Subject: Gear unit for our new robot joint

Hello,

We build six-axis robots and need a strain wave gear unit, with its own output bearing, for a main arm joint. We fit the motor and close both ends with our own flanges. We expect to take 5,000 a year.

The ratio is 100; one step either way is fine, as our controller takes the exact figure. It must carry 178 Nm rated and 433 Nm peak. The arm also puts 1,350 N on the output, along or across the axis, and a 460 Nm tilting moment. Our motor gives 2.4 Nm rated and should reach the rated output. At rated torque and 2,000 rpm input we want 10,000 hours. Backlash at the output should be under 30 arcseconds.

These faces are fixed:
- Housing: 142 mm register, 12 M5 bolts on a 132 mm circle. Our rear flange seals with a 116 x 2 O-ring.
- Output: 110 mm register, 16 M5 bolts on a 100 mm circle.
- Motor shaft: 14 mm, with a 5 mm key to DIN 6885. It may sit 0.2 mm off centre.

All bolts are class 12.9, tightened to 9 Nm. Please stay within 50 mm overall length and 3 kg. The joint works indoors, in any attitude, and must keep its grease in.

This is a premium part: accuracy and life come before price, though price still counts. We understand that your works and suppliers cover casting, forging, sheet metal, plastics, powder metal, general machining, gear cutting, heat treatment and grinding, along with standard bought parts.

Regards,
Joint development

# The design

**What the joint asks**

The 142 mm housing and the 100 mm output bolt circle leave a narrow ring for the main bearing, and the gear must live inside it. At 2,000 rpm a two-lobed cam flexes the toothed sleeve 4,000 times a minute. Over 10,000 hours that is 2.4 thousand million cycles, so its thin wall needs an endless fatigue life. The motor sets a limit too: 178 / 101 = 1.76 Nm without losses, so 2.4 Nm is enough only above 73% efficiency.

**Hat or cup**

The flexible gear can be a cup, bolted through its bottom, or a hat, whose thin wall turns outward to a rim. A cup's bolts must lie inside the tube, on a circle of about 60 mm. At 433 Nm they hold 433 / 0.030 = 14.4 kN, against 433 / 0.066 = 6.6 kN on the customer's 132 mm circle. A cup also needs a plate to reach the housing. I allow 12 mm for boss and plate, where the hat's rim takes 4.8 mm, and the 45 mm unit would grow to 52 mm. The hat wins, and it leaves the middle open for the shaft.

The hat's rim is held with the housing, and the rigid ring is the output. With 200 teeth on the flexspline and 202 in the ring, the output turns once for 101 input turns, at 19.8 rpm.

**One row of rollers round the tube**

The flexspline needs some tube between its teeth and its diaphragm, so the space round that tube is free for the bearing. The outer ring is 24.4 mm wide; the seal takes 6.2 mm and the rear seat 1.4 mm, which leaves 16.8 mm. Two rows of 8 mm balls would fill 16 mm before they had any shoulders. One row of crossed rollers needs a vee only 10.3 mm wide and takes thrust both ways.

I use 36 rollers, 8 mm across and 7.7 mm long, on a 111 mm circle. The tilt loads the worst one with 460 / (0.0555 x 9 x 0.707) = 1.3 kN, and the side force adds 1,350 / (9 x 0.707) = 0.2 kN. On 6.4 mm of contact that gives about 1,500 MPa, far below the usual 4,000 MPa static limit. The raceways are ground 0.004 mm closer than the nominal roller, and rollers in 0.002 mm grades take up the rings' spread.

A split outer ring would be easier to fill, but its preload would hang on the customer's bolts. Mine is whole, with a 12 mm loading hole. A roller is 10.7 mm across its chamfered corners, so it passes. A pinned plug closes the hole, and ring and plug are hardened and ground together so that the raceway has no step. Both rings are 100Cr6: forged, turned, induction hardened on the raceway only, and ground. The inner ring's threads stay in soft steel, 2.5 mm inside the seal's track.

**Teeth that slide past each other until the cam goes in**

A 0.4 module hob, shifted out to an 81.3 mm pitch circle, cuts the 200 teeth. The ring's pitch radius is 0.4 mm larger, so the cam lifts the wall by 0.4 mm. Over the cam's bearing the tips then stand about 0.38 mm deep in mesh on the long axis, and pass about 0.4 mm clear on the short one. While the flexspline is round, its tips clear the ring's by 0.016 mm, and the two simply slide together.

The tube cones when the cam bends it, so straight teeth would bear at one end. I sink the gaps by 0.08 mm at the mouth and 0.06 mm at the rear, and raise them by 0.03 mm between. The ring's tips have a small relief arc, because the flexspline winds up under load and its teeth arrive early.

The tube is 0.4 mm thick. At peak torque its shear stress is 433,000 / (2 pi x 39.8² x 0.4) = 109 MPa. The diaphragm thins to 0.3 mm on a 96 mm circle, which takes bending off its edges. The flexspline is forged 42CrMo4, hardened to 43 HRC, then hobbed, and ground where it flexes, and its teeth are shot peened. The rigid ring is turned from 42CrMo4 tube already tempered to 30 HRC and then broached, so no quench can warp its teeth.

**A cam that finds its own centre**

Keyed solidly to the shaft, the cam would carry the 0.2 mm shaft error into the mesh, half of its whole lift. So I put an Oldham slider between hub and cam, and give the cam 0.3 mm of float all round.

The slider's lugs have 0.04 mm of slack in their slots, and reach 21 mm out. Two pairs give 2 x 0.04 / 21 rad = 0.22 degrees at the input, or 8 arcseconds at the output.

A thin bearing with 23 balls of 7 mm runs on the cam. Its inner race is 2 mm thick and bends to a strain of 0.13%, which hardened 100Cr6 springs back from. A moulded cage stays round, with 7.8 mm pockets to let the balls follow the oval. Hub and cam are turned and milled C45. The slider is sintered, since 5,000 a year pays for a die and it has lugs on both faces. A dished brass disc and a circlip close the stack.

**Keeping the grease in**

An FKM lip seal, 110 x 119 x 6, runs on the inner ring at only 0.11 m/s. O-rings of 116 x 2 and 88 x 1.5 seal the flexspline's rim and the output ring's pilot. The rim's rear face is flat from 115 mm out for the customer's own O-ring, and its six M3 screws are countersunk below that face. There are no cables or hoses; the motor's shaft fills the bore.

**Assembly and service**

The inner ring is nested in the outer, and rollers and moulded spacers go in by turns through the loading hole. Plug and pin follow, and the turning torque is tried. If it is off, M3 screws draw them out and another grade of rollers goes in. Then come grease, seal, rear O-ring, flexspline and its screws, front O-ring and circular spline. The wave generator is built aside, greased, and turned as it is pushed in.

For service, four M4 jacking threads lift the circular spline. The pin lies behind the flexspline's rim, so the rollers can be changed only after the flexspline is out.

**Check against the brief**

- Ratio: met, 101 with the housing held.
- Rated and peak torque: to be tested. The tube's 109 MPa is shear alone, and the cam's bending must be added before release. The tooth roots are the weakest place. I estimate a fatigue factor of only 1.1 at 433 Nm, and only with good peening, so that sum must be firmed up too.
- Bolts: at 9 Nm each pulls about 9 / (0.16 x 0.005) = 11 kN. The output needs 433 / 0.05 = 8.7 kN, against 16 x 11 kN x 0.1 = 18 kN of friction. Housing bolts: 6.6 kN against 13 kN. With tilt and side force the worst bolt takes 0.7 kN against 1.0 kN. Both hold.
- 1,350 N and 460 Nm: met as a static load, by calculation; the roller row's life under constant full tilt is to be worked out, then tested.
- Motor of 2.4 Nm: to be tested. I expect an efficiency of 70 to 75%, so it may fall slightly short. At 70% the rated output takes 178 / (101 x 0.70) = 2.52 Nm, so I need your answer before release: can you fit a motor rated for that, or would 170 Nm from yours do?
- 10,000 hours: to be tested. I estimate 19,000 for the cam's bearing in clean grease, but a basic rating of only 2,500, so cleanliness decides. The grease's cleanliness must be set and the life reworked for it before release; under 10,000 hours, the balls must grow.
- Backlash under 30 arcseconds: to be tested; the coupling takes 8, the key's play in the hub (JS9) up to 0.045 / 7 rad, or 13 more, and the mesh should add almost none. Your shaft's keyway adds to that; which fit has it?
- Housing, output and shaft faces: met; 142 h7 with 12 holes on 132 mm, 110 h6 with 16 on 100 mm, and a 14 H7 bore with a 5 JS9 keyway.
- Shaft 0.2 mm off centre: met, 0.3 mm.
- Length: met, 45 mm.
- Mass: met on paper; the nominal figure is 2.54 kg and the pieces add up to about 2.7 kg, to be weighed.
- Grease: to be tested in all attitudes. The lip seal and O-rings close the main joints, but the loading plug relies on its close fit alone. If it weeps, it needs a sealant.
- Price: not costed.

Some awkward points remain. Both splines and the wave generator must be gauged and kept as a set, paired within 0.01 mm on radius. The seal is a narrow special. Only 1.7 mm of steel separates the housing's bolt holes from the raceway's relief, and in the loading plug only 0.9 mm separates the pin from it. Whether these walls stand the hardening and the rollers' load is still to be worked out. The outer race creeps slowly round in the flexspline, and the wear it sheds into the grease must be measured.

design.py (build123d, millimetres) builds the pieces and their assembly, and ends with product, the parts list, where each made piece names the folder of its shop programs. Its other words: bodies: what moves as one, the first standing still; joins: how the copies of a body hold; joints: a tree, each at 0 in the pose drawn; flexible: thin and springy; couples: gears, screws, belts and cables; order: each copy with the way it comes from, and how far; show: about six seconds of the product at work; stands: false if it is held, hung or bolted down; mounted: what a wall, door or bench holds; hosted: borne by the machine named in part_of; part_of: the larger machine; carries: the load of its use; yearly: how many are made in a year; spec: the ratings, loads, sizes and flows of such a product; tools: tool points with their payload.

FILE: design.py
"""Strain wave gear unit: hat type, frame size 32, ratio 100, with crossed roller bearing and Oldham input."""
import math

from build123d import *


# The round pieces are built about the unit's axis, z. Levels (_at) run toward the input face, from the outer ring's front.
EDGE = 0.5  # chamfer on outer edges
LEAD = 0.3  # lead-in on pilots, seats and holes
ROOT = 0.5  # radius in inside corners
PRESS = 0.04  # interference on diameter
SLIP = 0.04  # clearance on width, off the lug
PILOT = 0.02  # clearance on diameter between ground faces, off the shaft

# Gearing: the circular spline has two teeth more, so it turns once in 101 turns of the input
flex_teeth, ring_teeth = 200, 202
pitch_d = 81.3
module = 0.4
shift = (pitch_d / module - flex_teeth) / 2
pressure_angle = 20  # involute flanks
addendum, flex_dedendum, ring_dedendum = 0.48 * module, 1.25 * module, module  # narrow-rooted teeth, which work about one module deep
wave = module  # how far the cam lifts the flexspline on its long axis, over the balls; the tube cones, so its mouth lifts a fifth more
# Lead correction: the flexspline's gaps are sunk toward the mouth, where the coned tube lifts more, and toward the rear, where the tips would
# strike as they enter. The flanks then bear over the whole face, without play, on a third of the teeth. Radial offsets of the gap
rear_offset, crest_offset, mouth_offset = -0.06, 0.03, -0.08
crest_from_mouth = 9
# Tip relief: under load the flexspline winds up, and its teeth come in ahead of their gaps. The circular spline's flanks end in an arc
# that leads them in clear of its tips, up to the momentary torque
tip_relief_height, tip_relief_r, tip_relief_angle = 0.16, 0.3, 60
flex_tip_r, flex_root_r = pitch_d / 2 + addendum, pitch_d / 2 - flex_dedendum
ring_pitch_r = module * (ring_teeth / 2 + shift)
ring_tip_r, ring_root_r = ring_pitch_r - addendum, ring_pitch_r + ring_dedendum
ratio = (ring_teeth - flex_teeth) / ring_teeth

# Crossed roller bearing
roller_d, roller_length, roller_edge, rollers = 8, 7.7, 0.3, 36
roller_circle, roller_at = 111, -13.6
ring_gap = 1  # between the rings' lands
roller_preload = 0.004  # the raceways are ground this much closer than the rollers; the grade of rollers takes up what the rings stray
vee = (roller_d - roller_preload) / math.sqrt(2)  # from the roller circle to a raceway's apex
relief_width, relief_depth = 1.2, 0.4  # grinding relief at the apex
spacer_side, spacer_corner, spacer_seat = 7.8, 1, 0.3
spacer_play = 0.04  # at each face, so that the row stays free with spacers that are moulded thick, swollen and warm

# Outer ring: the housing face, 142 h7 with 12 holes for M5 bolts on a 132 circle
outer_d = 142
outer_width = 24.4  # the seam to the flexspline's rim
outer_bore = roller_circle + ring_gap
outer_circle, outer_holes = 132, 12
bolt_hole, bolt_mouth = 5.5, 6.2
seal_d, seal_width, seal_depth = 119, 6, 6.2
seal_press, lip_press = 0.3, 0.8  # interference on diameter, of the case to ISO 6194 and of the lip
seat_lead, seat_lead_angle = 1, 20  # lead-in of the seal's seat, to ISO 6194
seal_pad, seal_pad_height, seal_pad_circle, seal_pairs, seal_pair_angle, seal_pad_turn = 1.4, 0.3, 113.2, 16, 3.5, 7
rim_pilot_d, rim_pilot, rim_seat = 122, 1.2, 1.4  # the flexspline's pilot, and the depth of its seat
rear_groove_d, rear_groove_width, rear_groove_depth = 120.5, 2.5, 1.5  # for O-ring 116 x 2, from the pilot's face
rear_o_ring = 116, 2
rim_screws, rim_thread, rim_screw_length = 6, 3, 8  # countersunk, so that the host's flange lies flat on the rim
rim_tap_depth, rim_drill_depth = 5.5, 7.5
plug_d, plug_sunk = 12, 0.4  # loading plug; it is pinned in the ring, and then hardened and ground with it
pin_d, pin_length, pin_sunk, pin_depth = 5, 20, 0.1, 20.6
pin_circle, pin_flat = 130, 0.15  # the flat lets the air out of the blind hole
puller_thread, puller_depth = 3, 6  # pin and plug are drawn out by an M3 screw

# Inner ring: the seal runs on its full outside diameter, which keeps a stout wall round the M5 threads
inner_at, inner_width = 1, 23
inner_d, inner_bore = roller_circle - ring_gap, 85
seal_bore = inner_d
seal_lead, seal_lead_d, seal_lead_r = 2, seal_bore - lip_press - 2 * LEAD, 2  # a blended ramp that starts inside the free lip
pilot_d, pilot_length, pilot_seat = 88, 3, 7
front_groove_d, front_groove_depth = 92, 1.1  # for O-ring 88 x 1.5
front_o_ring = pilot_d, 1.5
inner_chamfer = 2.5
bolt_thread, tap_depth, drill_depth = 5, 8, 9.6

# Circular spline: the output face, 110 h6 with 16 holes for M5 bolts on a 100 circle
spline_d, spline_width = 110, 14
spline_circle, spline_holes = 100, 16
spline_screws, spline_thread, spline_screw_length = 4, 4, 16
screw_hole, counterbore_d, counterbore_depth = 4.5, 8, 4.3
spline_mouth, counterbore_mouth = 5.9, 8.4
jack_angle = 180 / spline_holes  # four small holes, each midway between two bolt holes; their M4 jacking thread
screw_angle = jack_angle + 180 / spline_screws

# Flexspline: the wave generator springs it oval; drawn round, as it is machined
flex_bore, flex_front_at = 79.2, 14.5
flex_wall = 0.4  # the tube, and the diaphragm at both its edges
waist_d, waist_wall = 96, 0.3  # the diaphragm thins toward its middle, which takes the bending off knee and root
rim_width, rim_bore, rim_hole = 3.6, 114, 3.4  # the rear face is flat from 115 out, for the host's O-ring 116 x 2
rim_head_d, rim_mouth = 2.24 * rim_thread, 7.1  # head to ISO 10642, and its countersink
rim_screw_sunk = (rim_mouth - rim_head_d) / 2
knee_r, root_r = 3, 1.5  # tube to diaphragm, diaphragm to rim
tooth_width, tooth_lead, tooth_runout = 15, 1.2, 3
flex_at = -outer_width - rim_width
flex_length = flex_front_at - flex_at
tooth_path = [(rear_offset, flex_length - tooth_width), (crest_offset, flex_length - crest_from_mouth), (mouth_offset, flex_length)]  # (offset, z)

# Flexible bearing: the cam springs it oval; drawn round, as it is ground, so the cam stands into the inner race
ball_d, balls, ball_circle, ball_at = 7, 23, 69.2, 8.5
race_clearance = 0.02  # on diameter, left when the inner race is pressed on the cam, so that the warm bearing runs free
groove_r, ball_play = 3.65, (PRESS + race_clearance) / 4
outer_race_d, outer_race_bore, outer_race_width = flex_bore - PILOT, 75.4, 11.8
outer_race_lead = wave + 0.2  # leads the oval race into the round flexspline
inner_race_d, inner_race_bore, inner_race_width = 63, 59, 8.6
cage_d, cage_bore, cage_back, cage_reach, cage_draft = 73.8, 64.6, 5.1, 1.8, 1
pocket_d = ball_d + 2 * wave  # the cage stays round while its balls run on the oval
cage_core_d, cage_core_depth = 2.2, 2.2  # each finger is cored from behind

# Cam
cam_shoulder_d, cam_shoulder = 61.6, 1
cam_width = inner_race_width + cam_shoulder
cam_at = ball_at + inner_race_width / 2 - cam_width
cam_rise = wave + race_clearance / 2  # it takes up the bearing's clearance on the long axis
cam_long, cam_short = (inner_race_bore + PRESS) / 2 + cam_rise, (inner_race_bore + PRESS) / 2 - cam_rise
cam_hole, cam_holes, cam_hole_circle = 5.5, 4, 42  # they lighten the cam, and hold it while its contour is cut

# Hub: bore 14 H7 with a keyway 5 JS9 to DIN 6885, groove to DIN 471
hub_d, hub_length, hub_front_at = 26, 22, 17
hub_bore, key_width, key_across = 14, 5, 16.3
clip_groove_d, clip_groove_width = 24.9, 1.3
hub_at = hub_front_at - hub_length

# Oldham coupling
float_d = hub_d + 0.6  # bores of cam and slider: the cam finds its own centre
flange_d, end_play = 42, 0.1
slot_width, slot_corner, slot_depth, slot_length, notch_from = 8, 2.2, 4, 48, 13.2
lug_width, lug_bore, lug_height, lug_lead = slot_width - SLIP, 32.4, 3.5, 0.4
slider_d, slider_width, slider_flange = 68, 3.2, 1.8
slider_at = cam_at - end_play - slider_width
flange_width = slider_at - end_play - hub_at

# Dished brass disc and circlip
disc_d, disc_bore, disc_sheet = 62.6, hub_d + 0.2, 0.8
dish_floor_d, dish_mouth_d, dish_depth, dish_r = 45.4, 47.8, 1.4, 0.8
disc_at = cam_at + cam_width
clip_at = disc_at + disc_sheet + end_play
clip_sheet, clip_back, clip_d = 1.2, 3.3, 29.2
clip_lug_r, clip_hole, clip_hole_r, clip_blend = 16.7, 2, 14.6, 0.8
clip_gap, clip_hole_angle, clip_lug_tip, clip_lug_foot = 17, 25, 31.5, 39

# How the pieces are turned about the axis, anticlockwise from +x
housing_turn, output_turn, key_turn, clip_turn = 277, 1, 321, 293
cam_turn = key_turn + 90
flex_pitch, ring_pitch = 360 / flex_teeth, 360 / ring_teeth
mesh_turn = housing_turn + flex_pitch * round((cam_turn - housing_turn) / flex_pitch)  # the tooth on the cam's long axis
ring_phase = (mesh_turn - output_turn) % ring_pitch

ON_BASE = (Align.CENTER, Align.CENTER, Align.MIN)
HANGING = (Align.CENTER, Align.CENTER, Align.MAX)
COARSE = {3: 0.5, 4: 0.7, 5: 0.8}


def polar(r, angle):
    return r * math.cos(math.radians(angle)), r * math.sin(math.radians(angle))


def half_section(points, radii=()):
    """A half section through (r, z) points, with (corner, radius) pairs rounded."""
    with BuildSketch(Plane.XZ) as section:
        with BuildLine():
            Polyline(*points, close=True)
        make_face()
        for corner, radius in radii:
            fillet(section.vertices().sort_by_distance((*corner, 0))[0], radius)
    return section.sketch


def raceway(land_r, side, z):
    """A V raceway with its relief, front to rear. side is 1 in the outer ring and -1 in the inner."""
    apex = roller_circle / 2 + side * vee
    half, neck = abs(apex - land_r), relief_width / 2
    return [(land_r, z + half), (apex - side * neck, z + neck), (apex + side * relief_depth, z + neck),
            (apex + side * relief_depth, z - neck), (apex - side * neck, z - neck), (land_r, z - half)]


def half_angle(count, r):
    """Half the angle of a shifted tooth, or of an internal gear's gap, on a radius."""
    alpha, reference_r = math.radians(pressure_angle), module * count / 2
    base_r, thickness = reference_r * math.cos(alpha), module * (math.pi / 2 + 2 * shift * math.tan(alpha))
    roll = math.acos(base_r / r)
    return math.degrees(thickness / (2 * reference_r) + math.tan(alpha) - alpha - math.tan(roll) + roll)


def gear_outline(count, low_r, high_r, phase=0):
    """Shifted teeth between two radii."""
    return [polar(r, phase + 360 * k / count + side * half_angle(count, r))
            for k in range(count) for r, side in ((low_r, -1), (high_r, -1), (high_r, 1), (low_r, 1))]


def ring_flank():
    """One flank of the circular spline's gap on +x: from the root to the tip relief, and round its arc into the bore."""
    with BuildLine(mode=Mode.PRIVATE):
        flank = Line(*[polar(r, half_angle(ring_teeth, r)) for r in (ring_root_r, ring_tip_r + tip_relief_height)])
        relief = JernArc(flank @ 1, flank % 1, tip_relief_r, -tip_relief_angle)
    return flank, relief


def ring_gap():
    """One gap between the circular spline's teeth, right through the ring."""
    flank, relief = ring_flank()
    with BuildPart(mode=Mode.PRIVATE) as gap:
        with BuildSketch():
            with BuildLine():
                add([flank, relief])
                mirror(about=Plane.XZ)
                for end in (flank @ 0, relief @ 1):
                    Line(end, (end.X, -end.Y))
            make_face()
        extrude(amount=spline_width + 1, both=True)
    return gap.part


def blind_hole(d, depth, bore_depth, core_d, mouth):
    """A chamfered hole, d across to depth, over a drilled core that ends in the drill's point."""
    point = core_d / 2 / math.tan(math.radians(70))
    step = [(d / 2, -depth), (core_d / 2, -depth)] if core_d < d else []
    with BuildPart(mode=Mode.PRIVATE) as hole:
        revolve(half_section([(0, 0), (mouth / 2, 0), (d / 2, (d - mouth) / 2), *step,
                              (core_d / 2, -bore_depth), (0, -bore_depth - point)]), Axis.Z)
    return hole.part


def tapped_hole(d, depth, bore_depth):
    return blind_hole(d, depth, bore_depth, d - COARSE[d], d + 0.2)


outer_bolts = [polar(outer_circle / 2, (k + 0.5) * 360 / outer_holes) for k in range(outer_holes)]
rim_screw_spots = [polar(outer_circle / 2, (k + 0.5) * 360 / rim_screws) for k in range(rim_screws)]
pin_spot = polar(pin_circle / 2, 0)
seat_flare = seat_lead * math.tan(math.radians(seat_lead_angle))
spline_bolts = [polar(spline_circle / 2, k * 360 / spline_holes) for k in range(spline_holes)]
spline_screw_spots = [polar(spline_circle / 2, screw_angle + k * 360 / spline_screws) for k in range(spline_screws)]
jack_spots = [polar(spline_circle / 2, jack_angle + k * 360 / spline_screws) for k in range(spline_screws)]
cam_hole_spots = [polar(cam_hole_circle / 2, (k + 0.5) * 360 / cam_holes) for k in range(cam_holes)]


def make_outer_ring():
    """z = 0 on the front face; the loading hole lies along +x."""
    r, bore, seat, pilot, rear = outer_d / 2, outer_bore / 2, seal_d / 2, rim_pilot_d / 2, -outer_width
    floor = rear + rim_seat
    with BuildPart() as ring:
        revolve(half_section([
            (seat + seat_flare, 0), (seat, -seat_lead), (seat, -seal_depth), (bore, -seal_depth), *raceway(bore, 1, roller_at),
            (bore, floor + LEAD), (bore + LEAD, floor), (pilot, floor), (pilot, rear + LEAD), (pilot + LEAD, rear),
            (r - EDGE, rear), (r, rear + EDGE), (r, -EDGE), (r - EDGE, 0)],
            [((seat, -seal_depth), ROOT), ((pilot, floor), ROOT)]), Axis.Z)
        with Locations(*outer_bolts):
            CounterSinkHole(bolt_hole / 2, bolt_mouth / 2, counter_sink_angle=90)
        with BuildSketch(Plane.XY.offset(rear)):
            Circle(rear_groove_d / 2)
            Circle(rear_groove_d / 2 - rear_groove_width, mode=Mode.SUBTRACT)
        extrude(amount=rim_pilot + rear_groove_depth, mode=Mode.SUBTRACT)
        screw, pin = tapped_hole(rim_thread, rim_tap_depth, rim_drill_depth), blind_hole(pin_d, pin_depth, pin_depth, pin_d, pin_d + 2 * LEAD)
        with Locations(*[Location((x, y, rear), (180, 0, 0)) for x, y in rim_screw_spots]):
            add(screw, mode=Mode.SUBTRACT)
        with Locations(Location((*pin_spot, rear), (180, 0, 0))):
            add(pin, mode=Mode.SUBTRACT)
        with Locations(Location((r, 0, roller_at), (0, 90, 0))):
            CounterSinkHole(plug_d / 2, plug_d / 2 + EDGE, depth=r - bore + 2, counter_sink_angle=90)
    return ring.part


def make_plug():
    """Lies along +x, with the bearing's axis as z: its inner end carries the raceway across the loading hole."""
    end, bore = outer_d / 2 - plug_sunk, outer_bore / 2
    with BuildPart() as plug:
        with BuildSketch(Plane.YZ.offset(end)):
            Circle(plug_d / 2)  # a transition fit, size for size, which holds the grease in
        extrude(amount=bore - end)
        chamfer(plug.edges().sort_by(Axis.X)[-1], LEAD)
        revolve(half_section(raceway(bore - 1, 1, 0)), Axis.Z, mode=Mode.SUBTRACT)
        with Locations(pin_spot):
            Hole(pin_d / 2)
        with Locations(Location((end, 0, 0), (0, 90, 0))):
            CounterSinkHole(puller_thread / 2, puller_thread / 2 + 0.1, depth=end - pin_circle / 2, counter_sink_angle=90)
    return plug.part


def make_inner_ring():
    """z = 0 on the face that carries the circular spline."""
    r, bore, seat, rear = inner_d / 2, inner_bore / 2, pilot_d / 2, -inner_width
    with BuildPart() as ring:
        revolve(half_section([
            (seal_lead_d / 2, 0), (r, -seal_lead), *raceway(r, -1, roller_at - inner_at), (r, rear + EDGE), (r - EDGE, rear),
            (bore + inner_chamfer, rear), (bore, rear + inner_chamfer), (bore, bore - seat - pilot_seat), (seat, -pilot_seat),
            (seat, -front_groove_depth - LEAD), (seat + LEAD, -front_groove_depth),
            (front_groove_d / 2, -front_groove_depth), (front_groove_d / 2, 0)],
            [((r, -seal_lead), seal_lead_r), ((front_groove_d / 2, -front_groove_depth), ROOT)]), Axis.Z)
        for spots, thread in ((spline_bolts, bolt_thread), (spline_screw_spots, spline_thread)):
            hole = tapped_hole(thread, tap_depth, drill_depth)
            with Locations(*spots):
                add(hole, mode=Mode.SUBTRACT)
    return ring.part


def make_roller():
    with BuildPart() as roller:
        Cylinder(roller_d / 2, roller_length)
        chamfer(roller.edges().filter_by(GeomType.CIRCLE), roller_edge)
    return roller.part


def roller_place(angle, lean):
    """A roller on the roller circle, its axis leaning 45 degrees in or out."""
    return Rot(0, 0, angle) * Pos(roller_circle / 2, 0, 0) * Rot(0, 45 * lean, 0)


def spacer_place(angle):
    """A spacer, its z along the roller circle."""
    return Rot(0, 0, angle) * Pos(roller_circle / 2, 0, 0) * Rot(-90, 0, 0)


def spacer_half(x):
    """Half the spacer's thickness, x outside the roller circle: each face lies square to its roller."""
    step = math.radians(180 / rollers)
    return (roller_circle / 2 + x) * math.tan(step) - (roller_d / 2 + spacer_play - spacer_seat) / math.cos(step)


def make_spacer():
    """A wedge-shaped pad that fills the square raceway; each face has two crossed seats, so that it fits either roller."""
    with BuildPart() as spacer:
        with BuildSketch():
            RectangleRounded(spacer_side, spacer_side, spacer_corner, rotation=45)
        extrude(amount=roller_d / 2, both=True)
        with BuildSketch(Plane.XZ):
            Polygon(*[(x * spacer_side, z * spacer_half(x * spacer_side)) for x, z in ((-1, -1), (1, -1), (1, 1), (-1, 1))], align=None)
        extrude(amount=spacer_side, both=True, mode=Mode.INTERSECT)
        with Locations(*[spacer_place(0).inverse() * roller_place(way * 180 / rollers, lean) for way in (1, -1) for lean in (1, -1)]):
            Cylinder(roller_d / 2 + spacer_play, 2 * roller_length, mode=Mode.SUBTRACT)
    return spacer.part


def make_circular_spline():
    """z = 0 on the face that bears on the inner ring."""
    r, pilot, top, gap = spline_d / 2, (pilot_d - PILOT) / 2, spline_width, ring_gap()
    with BuildPart() as spline:
        revolve(half_section([
            (ring_tip_r, top - LEAD), (ring_tip_r + LEAD, top), (r - EDGE, top), (r, top - EDGE), (r, LEAD), (r - LEAD, 0),
            (pilot, 0), (pilot, LEAD - pilot_length), (pilot - LEAD, -pilot_length),
            (ring_tip_r + LEAD, -pilot_length), (ring_tip_r, LEAD - pilot_length)]), Axis.Z)
        with Locations(*[(x, y, top) for x, y in spline_bolts]):
            CounterSinkHole(bolt_hole / 2, spline_mouth / 2, counter_sink_angle=90)
        with Locations(*[(x, y, top) for x, y in spline_screw_spots]):
            CounterBoreHole(screw_hole / 2, counterbore_d / 2, counterbore_depth)
            CounterSinkHole(screw_hole / 2, counterbore_mouth / 2, counter_sink_angle=90)
        with Locations(*[(x, y, top) for x, y in jack_spots]):
            CounterSinkHole(spline_thread / 2, spline_thread / 2 + 0.1, counter_sink_angle=90)
        with PolarLocations(0, ring_teeth, ring_phase):
            add(gap, mode=Mode.SUBTRACT)
    return spline.part


def flex_outside():
    """The flexspline's thin wall from outside, from the tooth band's foot to the rim's pilot, and its knee."""
    tube, front = flex_bore / 2 + flex_wall, rim_width + rim_pilot
    knee = (tube, front + flex_wall - waist_wall)
    return ([(tube, flex_length - tooth_width - tooth_runout), knee, (waist_d / 2, front), ((rim_pilot_d - PILOT) / 2 - LEAD, front)],
            [(knee, knee_r)])


def flex_inside():
    """The flexspline's hollow side, from the rim's rear face to the mouth, and its root and knee."""
    recess, bore, front = rim_bore / 2, flex_bore / 2, rim_width + rim_pilot
    root, knee = (recess, front - flex_wall), (bore, front - waist_wall)
    return ([(recess + EDGE, 0), (recess, EDGE), root, (waist_d / 2, front - waist_wall), knee, (bore, flex_length)],
            [(root, root_r), (knee, knee_r + flex_wall)])


def tooth_gap():
    """One gap between the flexspline's teeth, along the corrected lead and out through the band's rear slope."""
    flanks = gear_outline(flex_teeth, flex_root_r, flex_tip_r + 0.1, phase=-flex_pitch / 2)[2:6]
    with BuildPart(mode=Mode.PRIVATE) as gap:
        for offset, z in [(rear_offset, flex_length - tooth_width - tooth_runout), *tooth_path]:
            with BuildSketch(Plane(origin=(offset, 0, z))):
                Polygon(*flanks[::-1], align=None)
        loft(ruled=True)
    return gap.part


def make_flexspline():
    """z = 0 on the rim's rear face: rim, pilot, diaphragm, tube and tooth band in one piece."""
    r, pilot, tube, top = outer_d / 2, (rim_pilot_d - PILOT) / 2, flex_bore / 2 + flex_wall, flex_length
    front, band = rim_width + rim_pilot, top - tooth_width
    (outside, outside_radii), (inside, inside_radii), gap = flex_outside(), flex_inside(), tooth_gap()
    with BuildPart() as flexspline:
        revolve(half_section([
            (tube, top), (flex_tip_r, top - tooth_lead), (flex_tip_r, band), *outside,
            (pilot, front - LEAD), (pilot, rim_width), (r - LEAD, rim_width), (r, rim_width - LEAD),
            (r, EDGE), (r - EDGE, 0), *inside], outside_radii + inside_radii), Axis.Z)
        with Locations(*outer_bolts):
            Hole(bolt_hole / 2)
        with Locations(*[Location((x, y, 0), (180, 0, 0)) for x, y in rim_screw_spots]):
            CounterSinkHole(rim_hole / 2, rim_mouth / 2, counter_sink_angle=90)
        with PolarLocations(0, flex_teeth, flex_pitch / 2):
            add(gap, mode=Mode.SUBTRACT)
    return flexspline.part


def groove_centre(side):
    """The radius on which a race's groove is struck. side is 1 in the outer race and -1 in the inner."""
    return ball_circle / 2 + side * (ball_d / 2 + ball_play - groove_r)


def race(d, bore, width, side, lead):
    with BuildPart() as ring:
        with BuildSketch(Plane.XZ) as section:
            with Locations(((d + bore) / 4, 0)):
                Rectangle((d - bore) / 2, width)
            chamfer(section.vertices().group_by(Axis.X)[-1 if side > 0 else 0], lead)
            with Locations((groove_centre(side), 0)):
                Circle(groove_r, mode=Mode.SUBTRACT)
        revolve(axis=Axis.Z)
    return ring.part


def make_outer_race():
    return race(outer_race_d, outer_race_bore, outer_race_width, 1, outer_race_lead)


def make_inner_race():
    return race(inner_race_d, inner_race_bore, inner_race_width, -1, LEAD)


def make_ball():
    with BuildPart() as ball:
        Sphere(ball_d / 2)
    return ball.part


def cage_pocket(reach):
    """A round-bottomed pocket that opens toward the input face."""
    with BuildPart(mode=Mode.PRIVATE) as pocket:
        with BuildSketch(Plane.XZ):
            with BuildLine():
                RadiusArc((0, -pocket_d / 2), (pocket_d / 2, 0), -pocket_d / 2)
                Polyline((pocket_d / 2, 0), (pocket_d / 2 + reach * math.tan(math.radians(cage_draft)), reach), (0, reach), (0, -pocket_d / 2))
            make_face()
        revolve(axis=Axis.Z)
    return pocket.part


def cage_cores():
    """The hollow behind each of the cage's fingers."""
    with BuildPart(mode=Mode.PRIVATE) as cores:
        with BuildSketch(Plane.XY.offset(-cage_back)):
            with PolarLocations(ball_circle / 2, balls, 180 / balls):
                Circle(cage_core_d / 2)
        extrude(amount=cage_core_depth, taper=5 * cage_draft)
        fillet(cores.edges().group_by(Axis.Z)[-1], ROOT)
    return cores.part


def make_cage():
    """A crown cage; z = 0 through the balls' centres."""
    lean = (cage_back + cage_reach) * math.tan(math.radians(cage_draft))
    pocket, cores = cage_pocket(cage_reach + 1), cage_cores()
    with BuildPart() as cage:
        revolve(half_section([(cage_bore / 2, -cage_back), (cage_d / 2, -cage_back),
                              (cage_d / 2 - lean, cage_reach), (cage_bore / 2 + lean, cage_reach)]), Axis.Z)
        with PolarLocations(ball_circle / 2, balls):
            add(pocket, mode=Mode.SUBTRACT)
        add(cores, mode=Mode.SUBTRACT)
    return cage.part


def cam_arcs():
    """The cam's contour as four tangent arcs: the radius on the long axis, that on the short axis, and where they meet."""
    chord = math.hypot(cam_long, cam_short)
    half = (chord - (cam_long - cam_short)) / 2
    nose_r, flank_r = half * chord / cam_long, (chord - half) * chord / cam_short
    x, y = cam_long - nose_r, flank_r - cam_short
    return nose_r, flank_r, (x + nose_r * x / math.hypot(x, y), nose_r * y / math.hypot(x, y))


def make_cam():
    """z = 0 on the rear face; the long axis and the slider's slot lie along x."""
    nose_r, flank_r, (x, y) = cam_arcs()
    with BuildPart() as cam:
        Cylinder(cam_shoulder_d / 2, cam_shoulder, align=ON_BASE)
        with BuildSketch(Plane.XY.offset(cam_shoulder)):
            with BuildLine():
                RadiusArc((x, -y), (x, y), -nose_r)
                RadiusArc((x, y), (-x, y), -flank_r)
                RadiusArc((-x, y), (-x, -y), -nose_r)
                RadiusArc((-x, -y), (x, -y), -flank_r)
            make_face()
        extrude(amount=inner_race_width)
        chamfer(cam.edges().group_by(Axis.Z)[-1], LEAD)
        Hole(float_d / 2)
        chamfer([e for e in cam.edges().filter_by(GeomType.CIRCLE) if abs(e.radius - float_d / 2) < 1e-6], LEAD)
        with Locations(*cam_hole_spots):
            Hole(cam_hole / 2)
        with BuildSketch():
            RectangleRounded(slot_length, slot_width, slot_corner)
        extrude(amount=slot_depth, mode=Mode.SUBTRACT)
    return cam.part


def lug_pair(stock=0, height=lug_height):
    """Two lugs along x that stand on z = 0, with a lead-in along each flank."""
    with BuildPart(mode=Mode.PRIVATE) as lugs:
        with BuildSketch():
            Circle(flange_d / 2)
            Circle(lug_bore / 2, mode=Mode.SUBTRACT)
        extrude(amount=height)
        with BuildSketch(Plane.YZ) as section:
            Rectangle(lug_width + 2 * stock, height, align=(Align.CENTER, Align.MIN))
            chamfer(section.vertices().group_by(Axis.Y)[-1], lug_lead + stock)
        extrude(amount=flange_d, both=True, mode=Mode.INTERSECT)
    return lugs.part


rear_lugs, front_lugs = Location((0, 0, 0), (180, 0, 0)), Location((0, 0, slider_width), (0, 0, 90))


def make_slider():
    """z = 0 on the face toward the hub's flange. Rear lugs along x, front lugs along y; the thin flange keeps the cage in."""
    lugs = lug_pair()
    with BuildPart() as slider:
        Cylinder(flange_d / 2, slider_width, align=ON_BASE)
        with Locations((0, 0, slider_width)):
            Cylinder(slider_d / 2, slider_flange, align=HANGING)
        Hole(float_d / 2)
        with Locations(rear_lugs, front_lugs):
            add(lugs)
    return slider.part


def make_hub():
    """z = 0 on the rear face; the keyway and the slider's notches lie along x."""
    r, bore, flange, top, groove = hub_d / 2, hub_bore / 2, flange_d / 2, hub_length, clip_at - hub_at
    with BuildPart() as hub:
        revolve(half_section([
            (bore + EDGE, top), (r - LEAD, top), (r, top - LEAD), (r, groove + clip_groove_width),
            (clip_groove_d / 2, groove + clip_groove_width), (clip_groove_d / 2, groove), (r, groove),
            (r, flange_width), (flange - LEAD, flange_width), (flange, flange_width - LEAD), (flange, EDGE), (flange - EDGE, 0),
            (bore + EDGE, 0), (bore, EDGE), (bore, top - EDGE)]), Axis.Z)
        with BuildSketch():
            with PolarLocations(notch_from + flange / 2, 2):
                RectangleRounded(flange, slot_width, slot_corner)
        extrude(amount=flange_width, mode=Mode.SUBTRACT)
        with BuildSketch():
            Rectangle(key_across - bore, key_width, align=(Align.MIN, Align.CENTER))
        extrude(amount=top, mode=Mode.SUBTRACT)
    return hub.part


def dish_face(lift, inner_r, outer_r):
    """The disc's rear (lift 0) or front (lift one sheet) surface from the middle out, and its two bends."""
    out = (disc_sheet - lift) * math.tan(math.atan2(dish_depth, (dish_mouth_d - dish_floor_d) / 2) / 2)
    foot, brow = (dish_floor_d / 2 + out, lift), (dish_mouth_d / 2 + out, lift + dish_depth)
    return [(inner_r, lift), foot, brow, (outer_r, lift + dish_depth)], [(foot, dish_r + disc_sheet - lift), (brow, dish_r + lift)]


def make_disc():
    """z = 0 on the face that bears on the cam."""
    rear, rear_bends = dish_face(0, disc_bore / 2, disc_d / 2)
    front, front_bends = dish_face(disc_sheet, disc_bore / 2, disc_d / 2)
    with BuildPart() as disc:
        revolve(half_section(rear + front[::-1], rear_bends + front_bends), Axis.Z)
    return disc.part


def make_circlip():
    """DIN 471, 26 x 1.2, as it sits in its groove; the gap lies along +x."""
    bore = clip_groove_d / 2
    with BuildPart() as clip:
        with BuildSketch() as outline:
            with Locations((clip_d / 2 - bore - clip_back, 0)):
                Circle(clip_d / 2)
            for side in (1, -1):
                Polygon(*[polar(bore, side * clip_gap / 2), polar(clip_lug_r, side * clip_gap / 2), polar(clip_lug_r, side * clip_hole_angle),
                          polar(clip_lug_r, side * clip_lug_tip), polar(bore, side * clip_lug_foot)][::side], align=None)
            Circle(bore, mode=Mode.SUBTRACT)
            Polygon((0, 0), polar(clip_d, -clip_gap), polar(clip_d, clip_gap), align=None, mode=Mode.SUBTRACT)
            for side in (1, -1):
                for corner in (polar(clip_lug_r, side * clip_lug_tip), polar(bore + 1, side * clip_lug_foot)):
                    fillet(outline.vertices().sort_by_distance((*corner, 0))[0], clip_blend)
            with Locations(polar(clip_hole_r, clip_hole_angle), polar(clip_hole_r, -clip_hole_angle)):
                Circle(clip_hole / 2, mode=Mode.SUBTRACT)
        extrude(amount=clip_sheet)
    return clip.part


def make_seal():
    """Radial lip seal at its free size; z = 0 on its front, which has a raised, grooved rim and 16 pairs of pads."""
    r, lip, rear, floor = (seal_d + seal_press) / 2, seal_bore / 2, -seal_width, -seal_pad_height
    with BuildPart() as seal:
        revolve(half_section([
            (r, -0.4), (r - 0.4, 0), (r - 1.1, 0), (r - 1.3, -0.2), (r - 1.5, 0), (r - 1.8, 0), (r - 2, floor),
            (lip + 0.8, floor), (lip + 0.2, floor - 0.2), (lip + 0.2, floor - 0.6),
            (lip + 0.8, -2), (lip - lip_press / 2, -4), (lip + 0.6, rear + 0.8), (lip + 2, rear + 0.8), (lip + 2, -3.4), (lip + 1.6, -2.6),
            (lip + 2, -1.8), (r - 1.4, -1.8), (r - 1.4, rear), (r - 0.4, rear), (r, rear + 0.8)]), Axis.Z)
        with BuildSketch(Plane.XY.offset(floor)):
            for way in (1, -1):
                with PolarLocations(seal_pad_circle / 2, seal_pairs, seal_pad_turn + way * seal_pair_angle / 2):
                    Rectangle(seal_pad, seal_pad)
        extrude(amount=-floor)
    return seal.part


def o_ring(bore, cord):
    with BuildPart() as ring:
        Torus((bore + cord) / 2, cord / 2)
    return ring.part


def make_rear_o_ring():
    return o_ring(*rear_o_ring)


def make_front_o_ring():
    return o_ring(*front_o_ring)


def cap_screw(d, length, head_d, key):
    """ISO 4762."""
    with BuildPart() as screw:
        Cylinder(head_d / 2, d, align=ON_BASE)
        chamfer(screw.edges().sort_by(Axis.Z)[-1], d / 10)
        Cylinder(d / 2, length, align=HANGING)
        chamfer(screw.edges().sort_by(Axis.Z)[0], 0.12 * d)
        with BuildSketch(Plane.XY.offset(d)):
            RegularPolygon(key / 2, 6, major_radius=False)
        extrude(amount=-0.55 * d, mode=Mode.SUBTRACT)
    return screw.part


def make_spline_screw():
    return cap_screw(spline_thread, spline_screw_length, 7, 3)


def make_rim_screw():
    """ISO 10642; z = 0 on the head's face."""
    r, head, tip = rim_thread / 2, rim_head_d / 2, -rim_screw_length
    with BuildPart() as screw:
        revolve(half_section([(0, 0), (head, 0), (r, r - head), (r, tip + LEAD), (r - LEAD, tip), (0, tip)]), Axis.Z)
        with BuildSketch():
            RegularPolygon(1, 6, major_radius=False)
        extrude(amount=-1.3, mode=Mode.SUBTRACT)
    return screw.part


def make_plug_pin():
    """DIN 7979 D: z = 0 on the tapped end; the air flat looks along +y, clear of the rollers' thrust."""
    thread = tapped_hole(puller_thread, puller_depth, puller_depth + 2)
    with BuildPart() as pin:
        Cylinder(pin_d / 2, pin_length, align=ON_BASE)
        chamfer(pin.edges().filter_by(GeomType.CIRCLE), LEAD)
        split(bisect_by=Plane.XZ.offset(pin_flat - pin_d / 2))
        with Locations(Rot(180, 0, 0)):
            add(thread, mode=Mode.SUBTRACT)
    return pin.part


axis_height = outer_d / 2
roller_step = 360 / rollers


def at(level, turn=0):
    return Location((0, -level, axis_height), (90, 0, turn))

if __name__ == "__main__":
    roller, spacer, ball = make_roller(), make_spacer(), make_ball()
    spline_screw, rim_screw = make_spline_screw(), make_rim_screw()
    row = at(roller_at, housing_turn)
    assembly = Compound(children=[
        at(0, housing_turn) * make_outer_ring(),  # Outer ring-1
        at(inner_at, output_turn) * make_inner_ring(),  # Inner ring-1
        *[row * roller_place(k * roller_step, (-1) ** k) * roller for k in range(rollers)],  # Roller
        *[row * spacer_place((k + 0.5) * roller_step) * spacer for k in range(rollers)],  # Spacer
        row * make_plug(),  # Loading plug-1
        at(pin_sunk - outer_width, housing_turn) * Pos(*pin_spot) * make_plug_pin(),  # Plug pin-1
        at(seal_width - seal_depth, housing_turn) * make_seal(),  # Lip seal-1
        at(rim_pilot + rear_groove_depth / 2 - outer_width) * make_rear_o_ring(),  # Rear O-ring-1
        at(flex_at, housing_turn) * make_flexspline(),  # Flexspline-1
        *[at(flex_at + rim_screw_sunk, housing_turn) * Location((x, y, 0), (180, 0, 0)) * rim_screw for x, y in rim_screw_spots],  # Rim screw
        at(inner_at - front_groove_depth / 2) * make_front_o_ring(),  # Front O-ring-1
        at(inner_at, output_turn) * make_circular_spline(),  # Circular spline-1
        *[at(inner_at + spline_width - counterbore_depth, output_turn) * Pos(x, y) * spline_screw for x, y in spline_screw_spots],  # Spline screw
        at(ball_at) * make_outer_race(),  # Outer race-1
        at(ball_at) * make_inner_race(),  # Inner race-1
        *[at(ball_at, k * 360 / balls) * Pos(ball_circle / 2, 0) * ball for k in range(balls)],  # Ball
        at(ball_at) * make_cage(),  # Cage-1
        at(cam_at, cam_turn) * make_cam(),  # Cam-1
        at(slider_at, key_turn) * make_slider(),  # Slider-1
        at(hub_at, key_turn) * make_hub(),  # Hub-1
        at(disc_at) * make_disc(),  # Disc-1
        at(clip_at, clip_turn) * make_circlip(),  # Circlip-1
    ])


def copies(name, count):
    return [f"{name}-{k + 1}" for k in range(count)]


AXIS, FRONT, REAR = [0, -1, 0], [0, -1, 0], [0, 1, 0]
centre = [0, 0, axis_height]
loading_way = [polar(1, housing_turn)[0], 0, polar(1, housing_turn)[1]]


def loaded(copy, angle):
    """A roller or spacer goes in at the loading hole and is pushed round to its place."""
    step = {"put": [copy], "from": loading_way, "travel": 25}
    if angle:
        return {**step, "turn": {"at": centre, "axis": AXIS, "angle": -angle}}
    x, z = polar(spacer_seat + spacer_play, housing_turn + 90)  # the row's play opens the seats for the last roller
    return {**step, "aside": {"Spacer-1": [x, 0, z], f"Spacer-{rollers}": [-x, 0, -z]}}


def filled(copy, angle):
    x, z = polar(1, angle)
    return {"put": [copy], "from": FRONT, "travel": 15, "aside": {"Outer race-1": [0.5 * x, 0, 0.5 * z], "Inner race-1": [-0.5 * x, 0, -0.5 * z]}}


row_angles = {f"{name}-{k + 1}": ((k + offset) * roller_step + 180) % 360 - 180
              for name, offset in (("Roller", 0), ("Spacer", 0.5)) for k in range(rollers)}

ROLLING = {"friction": True, "planet": True}
ball_orbit = (1 - ball_d / ball_circle) / 2
ball_spin = -ball_orbit * (ball_circle + ball_d) / ball_d
roller_orbit = (1 - roller_d / math.sqrt(2) / roller_circle) / 2
roller_spin = -roller_orbit * (roller_circle + roller_d / math.sqrt(2)) / roller_d
last_roller, last_place = f"Roller-{rollers}", at(roller_at, housing_turn) * roller_place(-roller_step, -1)

rated_torque, peak_torque = 178, 433  # N m at the output
bearing_newtons, bearing_moment = 1350, 460  # N along or across the axis; N m of tilt
motor_torque = 2.4  # N m, rated, of a host's 750 W servo
output_face = [0, -inner_at - spline_width, axis_height]
arm_end = [0, -roller_at - round(1000 * bearing_moment / bearing_newtons), axis_height]  # where the rated force gives the rated tilt

# The unit is sold without motor, brake or encoder, so it has no drives, cables or boards.
# It runs in grease, and the host's flanges close both ends. Its load passes through the host's M5 bolts, 12 and 16, class 12.9 at 9 N m.
product = {
    "name": "Strain wave gear unit, hat type, size 32, ratio 100",
    "yearly": 5000,
    "part_of": "robot joint with its servo motor",
    "stands": False,
    "mounted": ["Outer ring-1"],
    "pieces": {
        "Outer ring": {"folder": "outer_ring", "material": "bearing steel 100Cr6", "finish": "ground steel"},
        "Inner ring": {"folder": "inner_ring", "material": "bearing steel 100Cr6", "finish": "ground steel"},
        "Loading plug": {"folder": "loading_plug", "material": "bearing steel 100Cr6", "finish": "ground steel"},
        "Spacer": {"folder": "spacer", "material": "PA6", "finish": "white plastic"},
        # Cut from tube that is sold quenched and tempered to 30 HRC, so that no heat follows the teeth
        "Circular spline": {"folder": "circular_spline", "material": "alloy steel 42CrMo4", "finish": "steel"},
        "Flexspline": {"folder": "flexspline", "material": "alloy steel 42CrMo4", "finish": "steel"},
        "Outer race": {"folder": "outer_race", "material": "bearing steel 100Cr6", "finish": "ground steel"},
        "Inner race": {"folder": "inner_race", "material": "bearing steel 100Cr6", "finish": "ground steel"},
        "Cage": {"folder": "cage", "material": "PA6-GF30", "finish": "#2b2220 plastic"},
        "Cam": {"folder": "cam", "material": "steel C45", "finish": "steel"},
        "Slider": {"folder": "slider", "material": "sintered steel", "finish": "steel"},
        "Hub": {"folder": "hub", "material": "steel C45", "finish": "steel"},
        "Disc": {"folder": "disc", "material": "brass C260", "finish": "#ecd9a9 brass"},
        "Roller": {"bought": "bearing roller 8 x 7.7, hardened and ground, in grades of 0.002 from 7.990 to 8.010", "material": "bearing steel 100Cr6", "finish": "polished steel"},
        "Ball": {"bought": "BALL 7", "finish": "chrome"},
        "Plug pin": {"bought": f"dowel pin DIN 7979 D {pin_d}x{pin_length}, m6, with M{puller_thread} pulling thread and air flat", "material": "steel", "finish": "ground steel",
                     "threads": [{"male": False, "d": puller_thread, "pitch": COARSE[puller_thread], "from": [0, 0, 0], "to": [0, 0, puller_depth]}]},
        "Lip seal": {"bought": f"radial shaft seal {seal_bore} x {seal_d} x {seal_width}, FKM on a steel case", "material": "rubber FKM", "finish": "#4a2626 rubber", "grams": 24},
        "Rear O-ring": {"bought": "ORING 116x2", "material": "rubber NBR"},
        "Front O-ring": {"bought": "ORING 88x1.5", "material": "rubber NBR"},
        # Class 12.9 and, countersunk, 10.9; both set with thread locker
        "Spline screw": {"bought": f"ISO4762 M{spline_thread}x{spline_screw_length}", "finish": "blackened steel"},
        "Rim screw": {"bought": f"ISO10642 M{rim_thread}x{rim_screw_length}", "finish": "blackened steel"},
        "Circlip": {"bought": "circlip DIN 471 26 x 1.2", "material": "spring steel", "finish": "blackened steel", "flexible": True},
    },
    "bodies": {
        # The outer race slides into the flexspline, whose sprung wall grips it; it creeps round slowly in use
        "housing": ["Outer ring-1", "Flexspline-1", "Outer race-1"],
        "output": ["Inner ring-1", "Circular spline-1", "Front O-ring-1", *copies("Spline screw", spline_screws)],
        "roller row": copies("Spacer", rollers) + copies("Roller", rollers)[:-1],
        "roller": [last_roller],
        # Slider and cam float 0.3 across the hub on their lugs, and the disc lies loose; they are listed as one body
        "wave generator": ["Hub-1", "Slider-1", "Cam-1", "Inner race-1", "Disc-1", "Circlip-1"],
        "ball row": ["Cage-1", *copies("Ball", balls)[1:]],
        "ball": ["Ball-1"],
    },
    "joins": [
        ["Plug pin-1", "Outer ring-1", "press"],  # driven in, and shut in by the flexspline's rim; drawn at its nominal size
        ["Lip seal-1", "Outer ring-1", "press"],
        ["Inner race-1", "Cam-1", "press"],
        ["Circlip-1", "Hub-1", "snap"],
    ],
    "joints": [
        # The host motor's shaft and bearings carry the hub, and its end screw holds it along the axis
        {"name": "input", "type": "hinge", "on": "housing", "moves": "wave generator", "at": [0, -ball_at, axis_height], "axis": AXIS, "hosted": True},
        {"name": "output", "type": "hinge", "on": "housing", "moves": "output", "at": [0, -roller_at, axis_height], "axis": AXIS},
        {"name": "ball orbit", "type": "hinge", "on": "housing", "moves": "ball row", "at": [0, -ball_at, axis_height], "axis": AXIS},
        {"name": "roller orbit", "type": "hinge", "on": "housing", "moves": "roller row", "at": [0, -roller_at, axis_height], "axis": AXIS},
        {"name": "ball spin", "type": "hinge", "on": "ball row", "moves": "ball", "at": [ball_circle / 2, -ball_at, axis_height], "axis": AXIS},
        {"name": "roller spin", "type": "hinge", "on": "roller row", "moves": "roller", "at": last_place.position, "axis": last_place.z_axis.direction},
    ],
    "couples": [
        # The teeth in mesh are the flexspline's: the cam springs it oval through the bearing, and walks the mesh round the circular spline.
        {"follows": "output", "drive": "input", "ratio": ratio, "between": ["Circular spline-1", "Cam-1"]},
        {"follows": "ball orbit", "drive": "input", "ratio": ball_orbit, "between": ["Ball-1", "Inner race-1"], **ROLLING},
        {"follows": "ball spin", "drive": "input", "ratio": ball_spin, "between": ["Ball-1", "Outer race-1"], **ROLLING},
        {"follows": "roller orbit", "drive": "output", "ratio": roller_orbit, "between": [last_roller, "Inner ring-1"], **ROLLING},
        {"follows": "roller spin", "drive": "output", "ratio": roller_spin, "between": [last_roller, "Outer ring-1"], **ROLLING},
    ],
    "order": [
        {"put": ["Outer ring-1"]},
        {"put": ["Inner ring-1"], "from": FRONT, "travel": 30},
        # The raceways are gauged, and one grade of rollers is picked for the preload. The turning torque is tried once the pin is in;
        # if it is off, pin and plug are drawn and the next grade goes in
        *[loaded(copy, angle) for copy, angle in sorted(row_angles.items(), key=lambda item: -abs(item[1]))],
        {"put": ["Loading plug-1"], "from": loading_way, "travel": 20},
        {"put": ["Plug pin-1"], "from": REAR, "travel": 25},
        {"put": ["Lip seal-1"], "from": FRONT, "travel": 12},  # the row and the lip are greased first
        {"put": ["Rear O-ring-1"], "from": REAR, "travel": 8},
        # Both splines are gauged over pins, and the wave generator over its long axis; the three are paired within 0.01 on radius and marked as a set
        {"put": ["Flexspline-1"], "from": REAR, "travel": 45},
        {"put": copies("Rim screw", rim_screws), "from": REAR, "travel": 15},
        {"put": ["Front O-ring-1"], "from": FRONT, "travel": 20},
        {"put": ["Circular spline-1"], "from": FRONT, "travel": 22},
        {"put": copies("Spline screw", spline_screws), "from": FRONT, "travel": 25},
        {"group": "flexible bearing", "steps": [  # races and cam are gauged, and one grade of balls is picked for the clearance
            {"put": ["Inner race-1"]},
            {"put": ["Outer race-1"], "from": FRONT, "travel": 15},
            *[filled(copy, k * 360 / balls) for k, copy in enumerate(copies("Ball", balls))],
            {"put": ["Cage-1"], "from": REAR, "travel": 15}]},
        {"group": "wave generator", "steps": [
            {"put": ["Hub-1"]},
            {"put": ["Slider-1"], "from": FRONT, "travel": 25},
            {"put": ["Cam-1"], "from": FRONT, "travel": 20},
            {"put": ["@flexible bearing"], "from": FRONT, "travel": 20},
            {"put": ["Disc-1"], "from": FRONT, "travel": 10},
            {"put": ["Circlip-1"], "from": FRONT, "travel": 10}]},
        {"put": ["@wave generator"], "from": FRONT, "travel": 30},  # greased, and turned as it goes in until the teeth find their gaps
    ],
    "show": [
        {"move": {"input": 360}, "seconds": 1.5},
        {"move": {"input": 45 / ratio}, "seconds": 3, "steady": True},
        {"move": {"input": 22.5 / ratio}, "seconds": 1.5},
    ],
    "tools": [{"on": "Circular spline-1", "at": output_face, "payload_kg": round(bearing_newtons / 9.81)}],
    "carries": [{"on": ["Circular spline-1"], "newtons": bearing_newtons}],
    "spec": {
        "grams": 2540,
        "size": [outer_d, hub_front_at - flex_at, outer_d],
        "mates": [["Outer ring-1", f"PCD {outer_circle}"], ["Flexspline-1", f"PCD {outer_circle}"], ["Circular spline-1", f"PCD {spline_circle}"]],
        "work": [{"drive": "input", "by": "motor", "out": "output", "travel": 360 * ratio, "newtons": rated_torque * 1000, "rated": motor_torque * 1000}],
        "loads": [{"joint": "output", "newton_metres": peak_torque},
                  {"on": "Circular spline-1", "newtons": bearing_newtons, "way": REAR},
                  {"on": "Circular spline-1", "newtons": bearing_newtons, "way": [0, 0, -1], "at": arm_end}],
    },
}
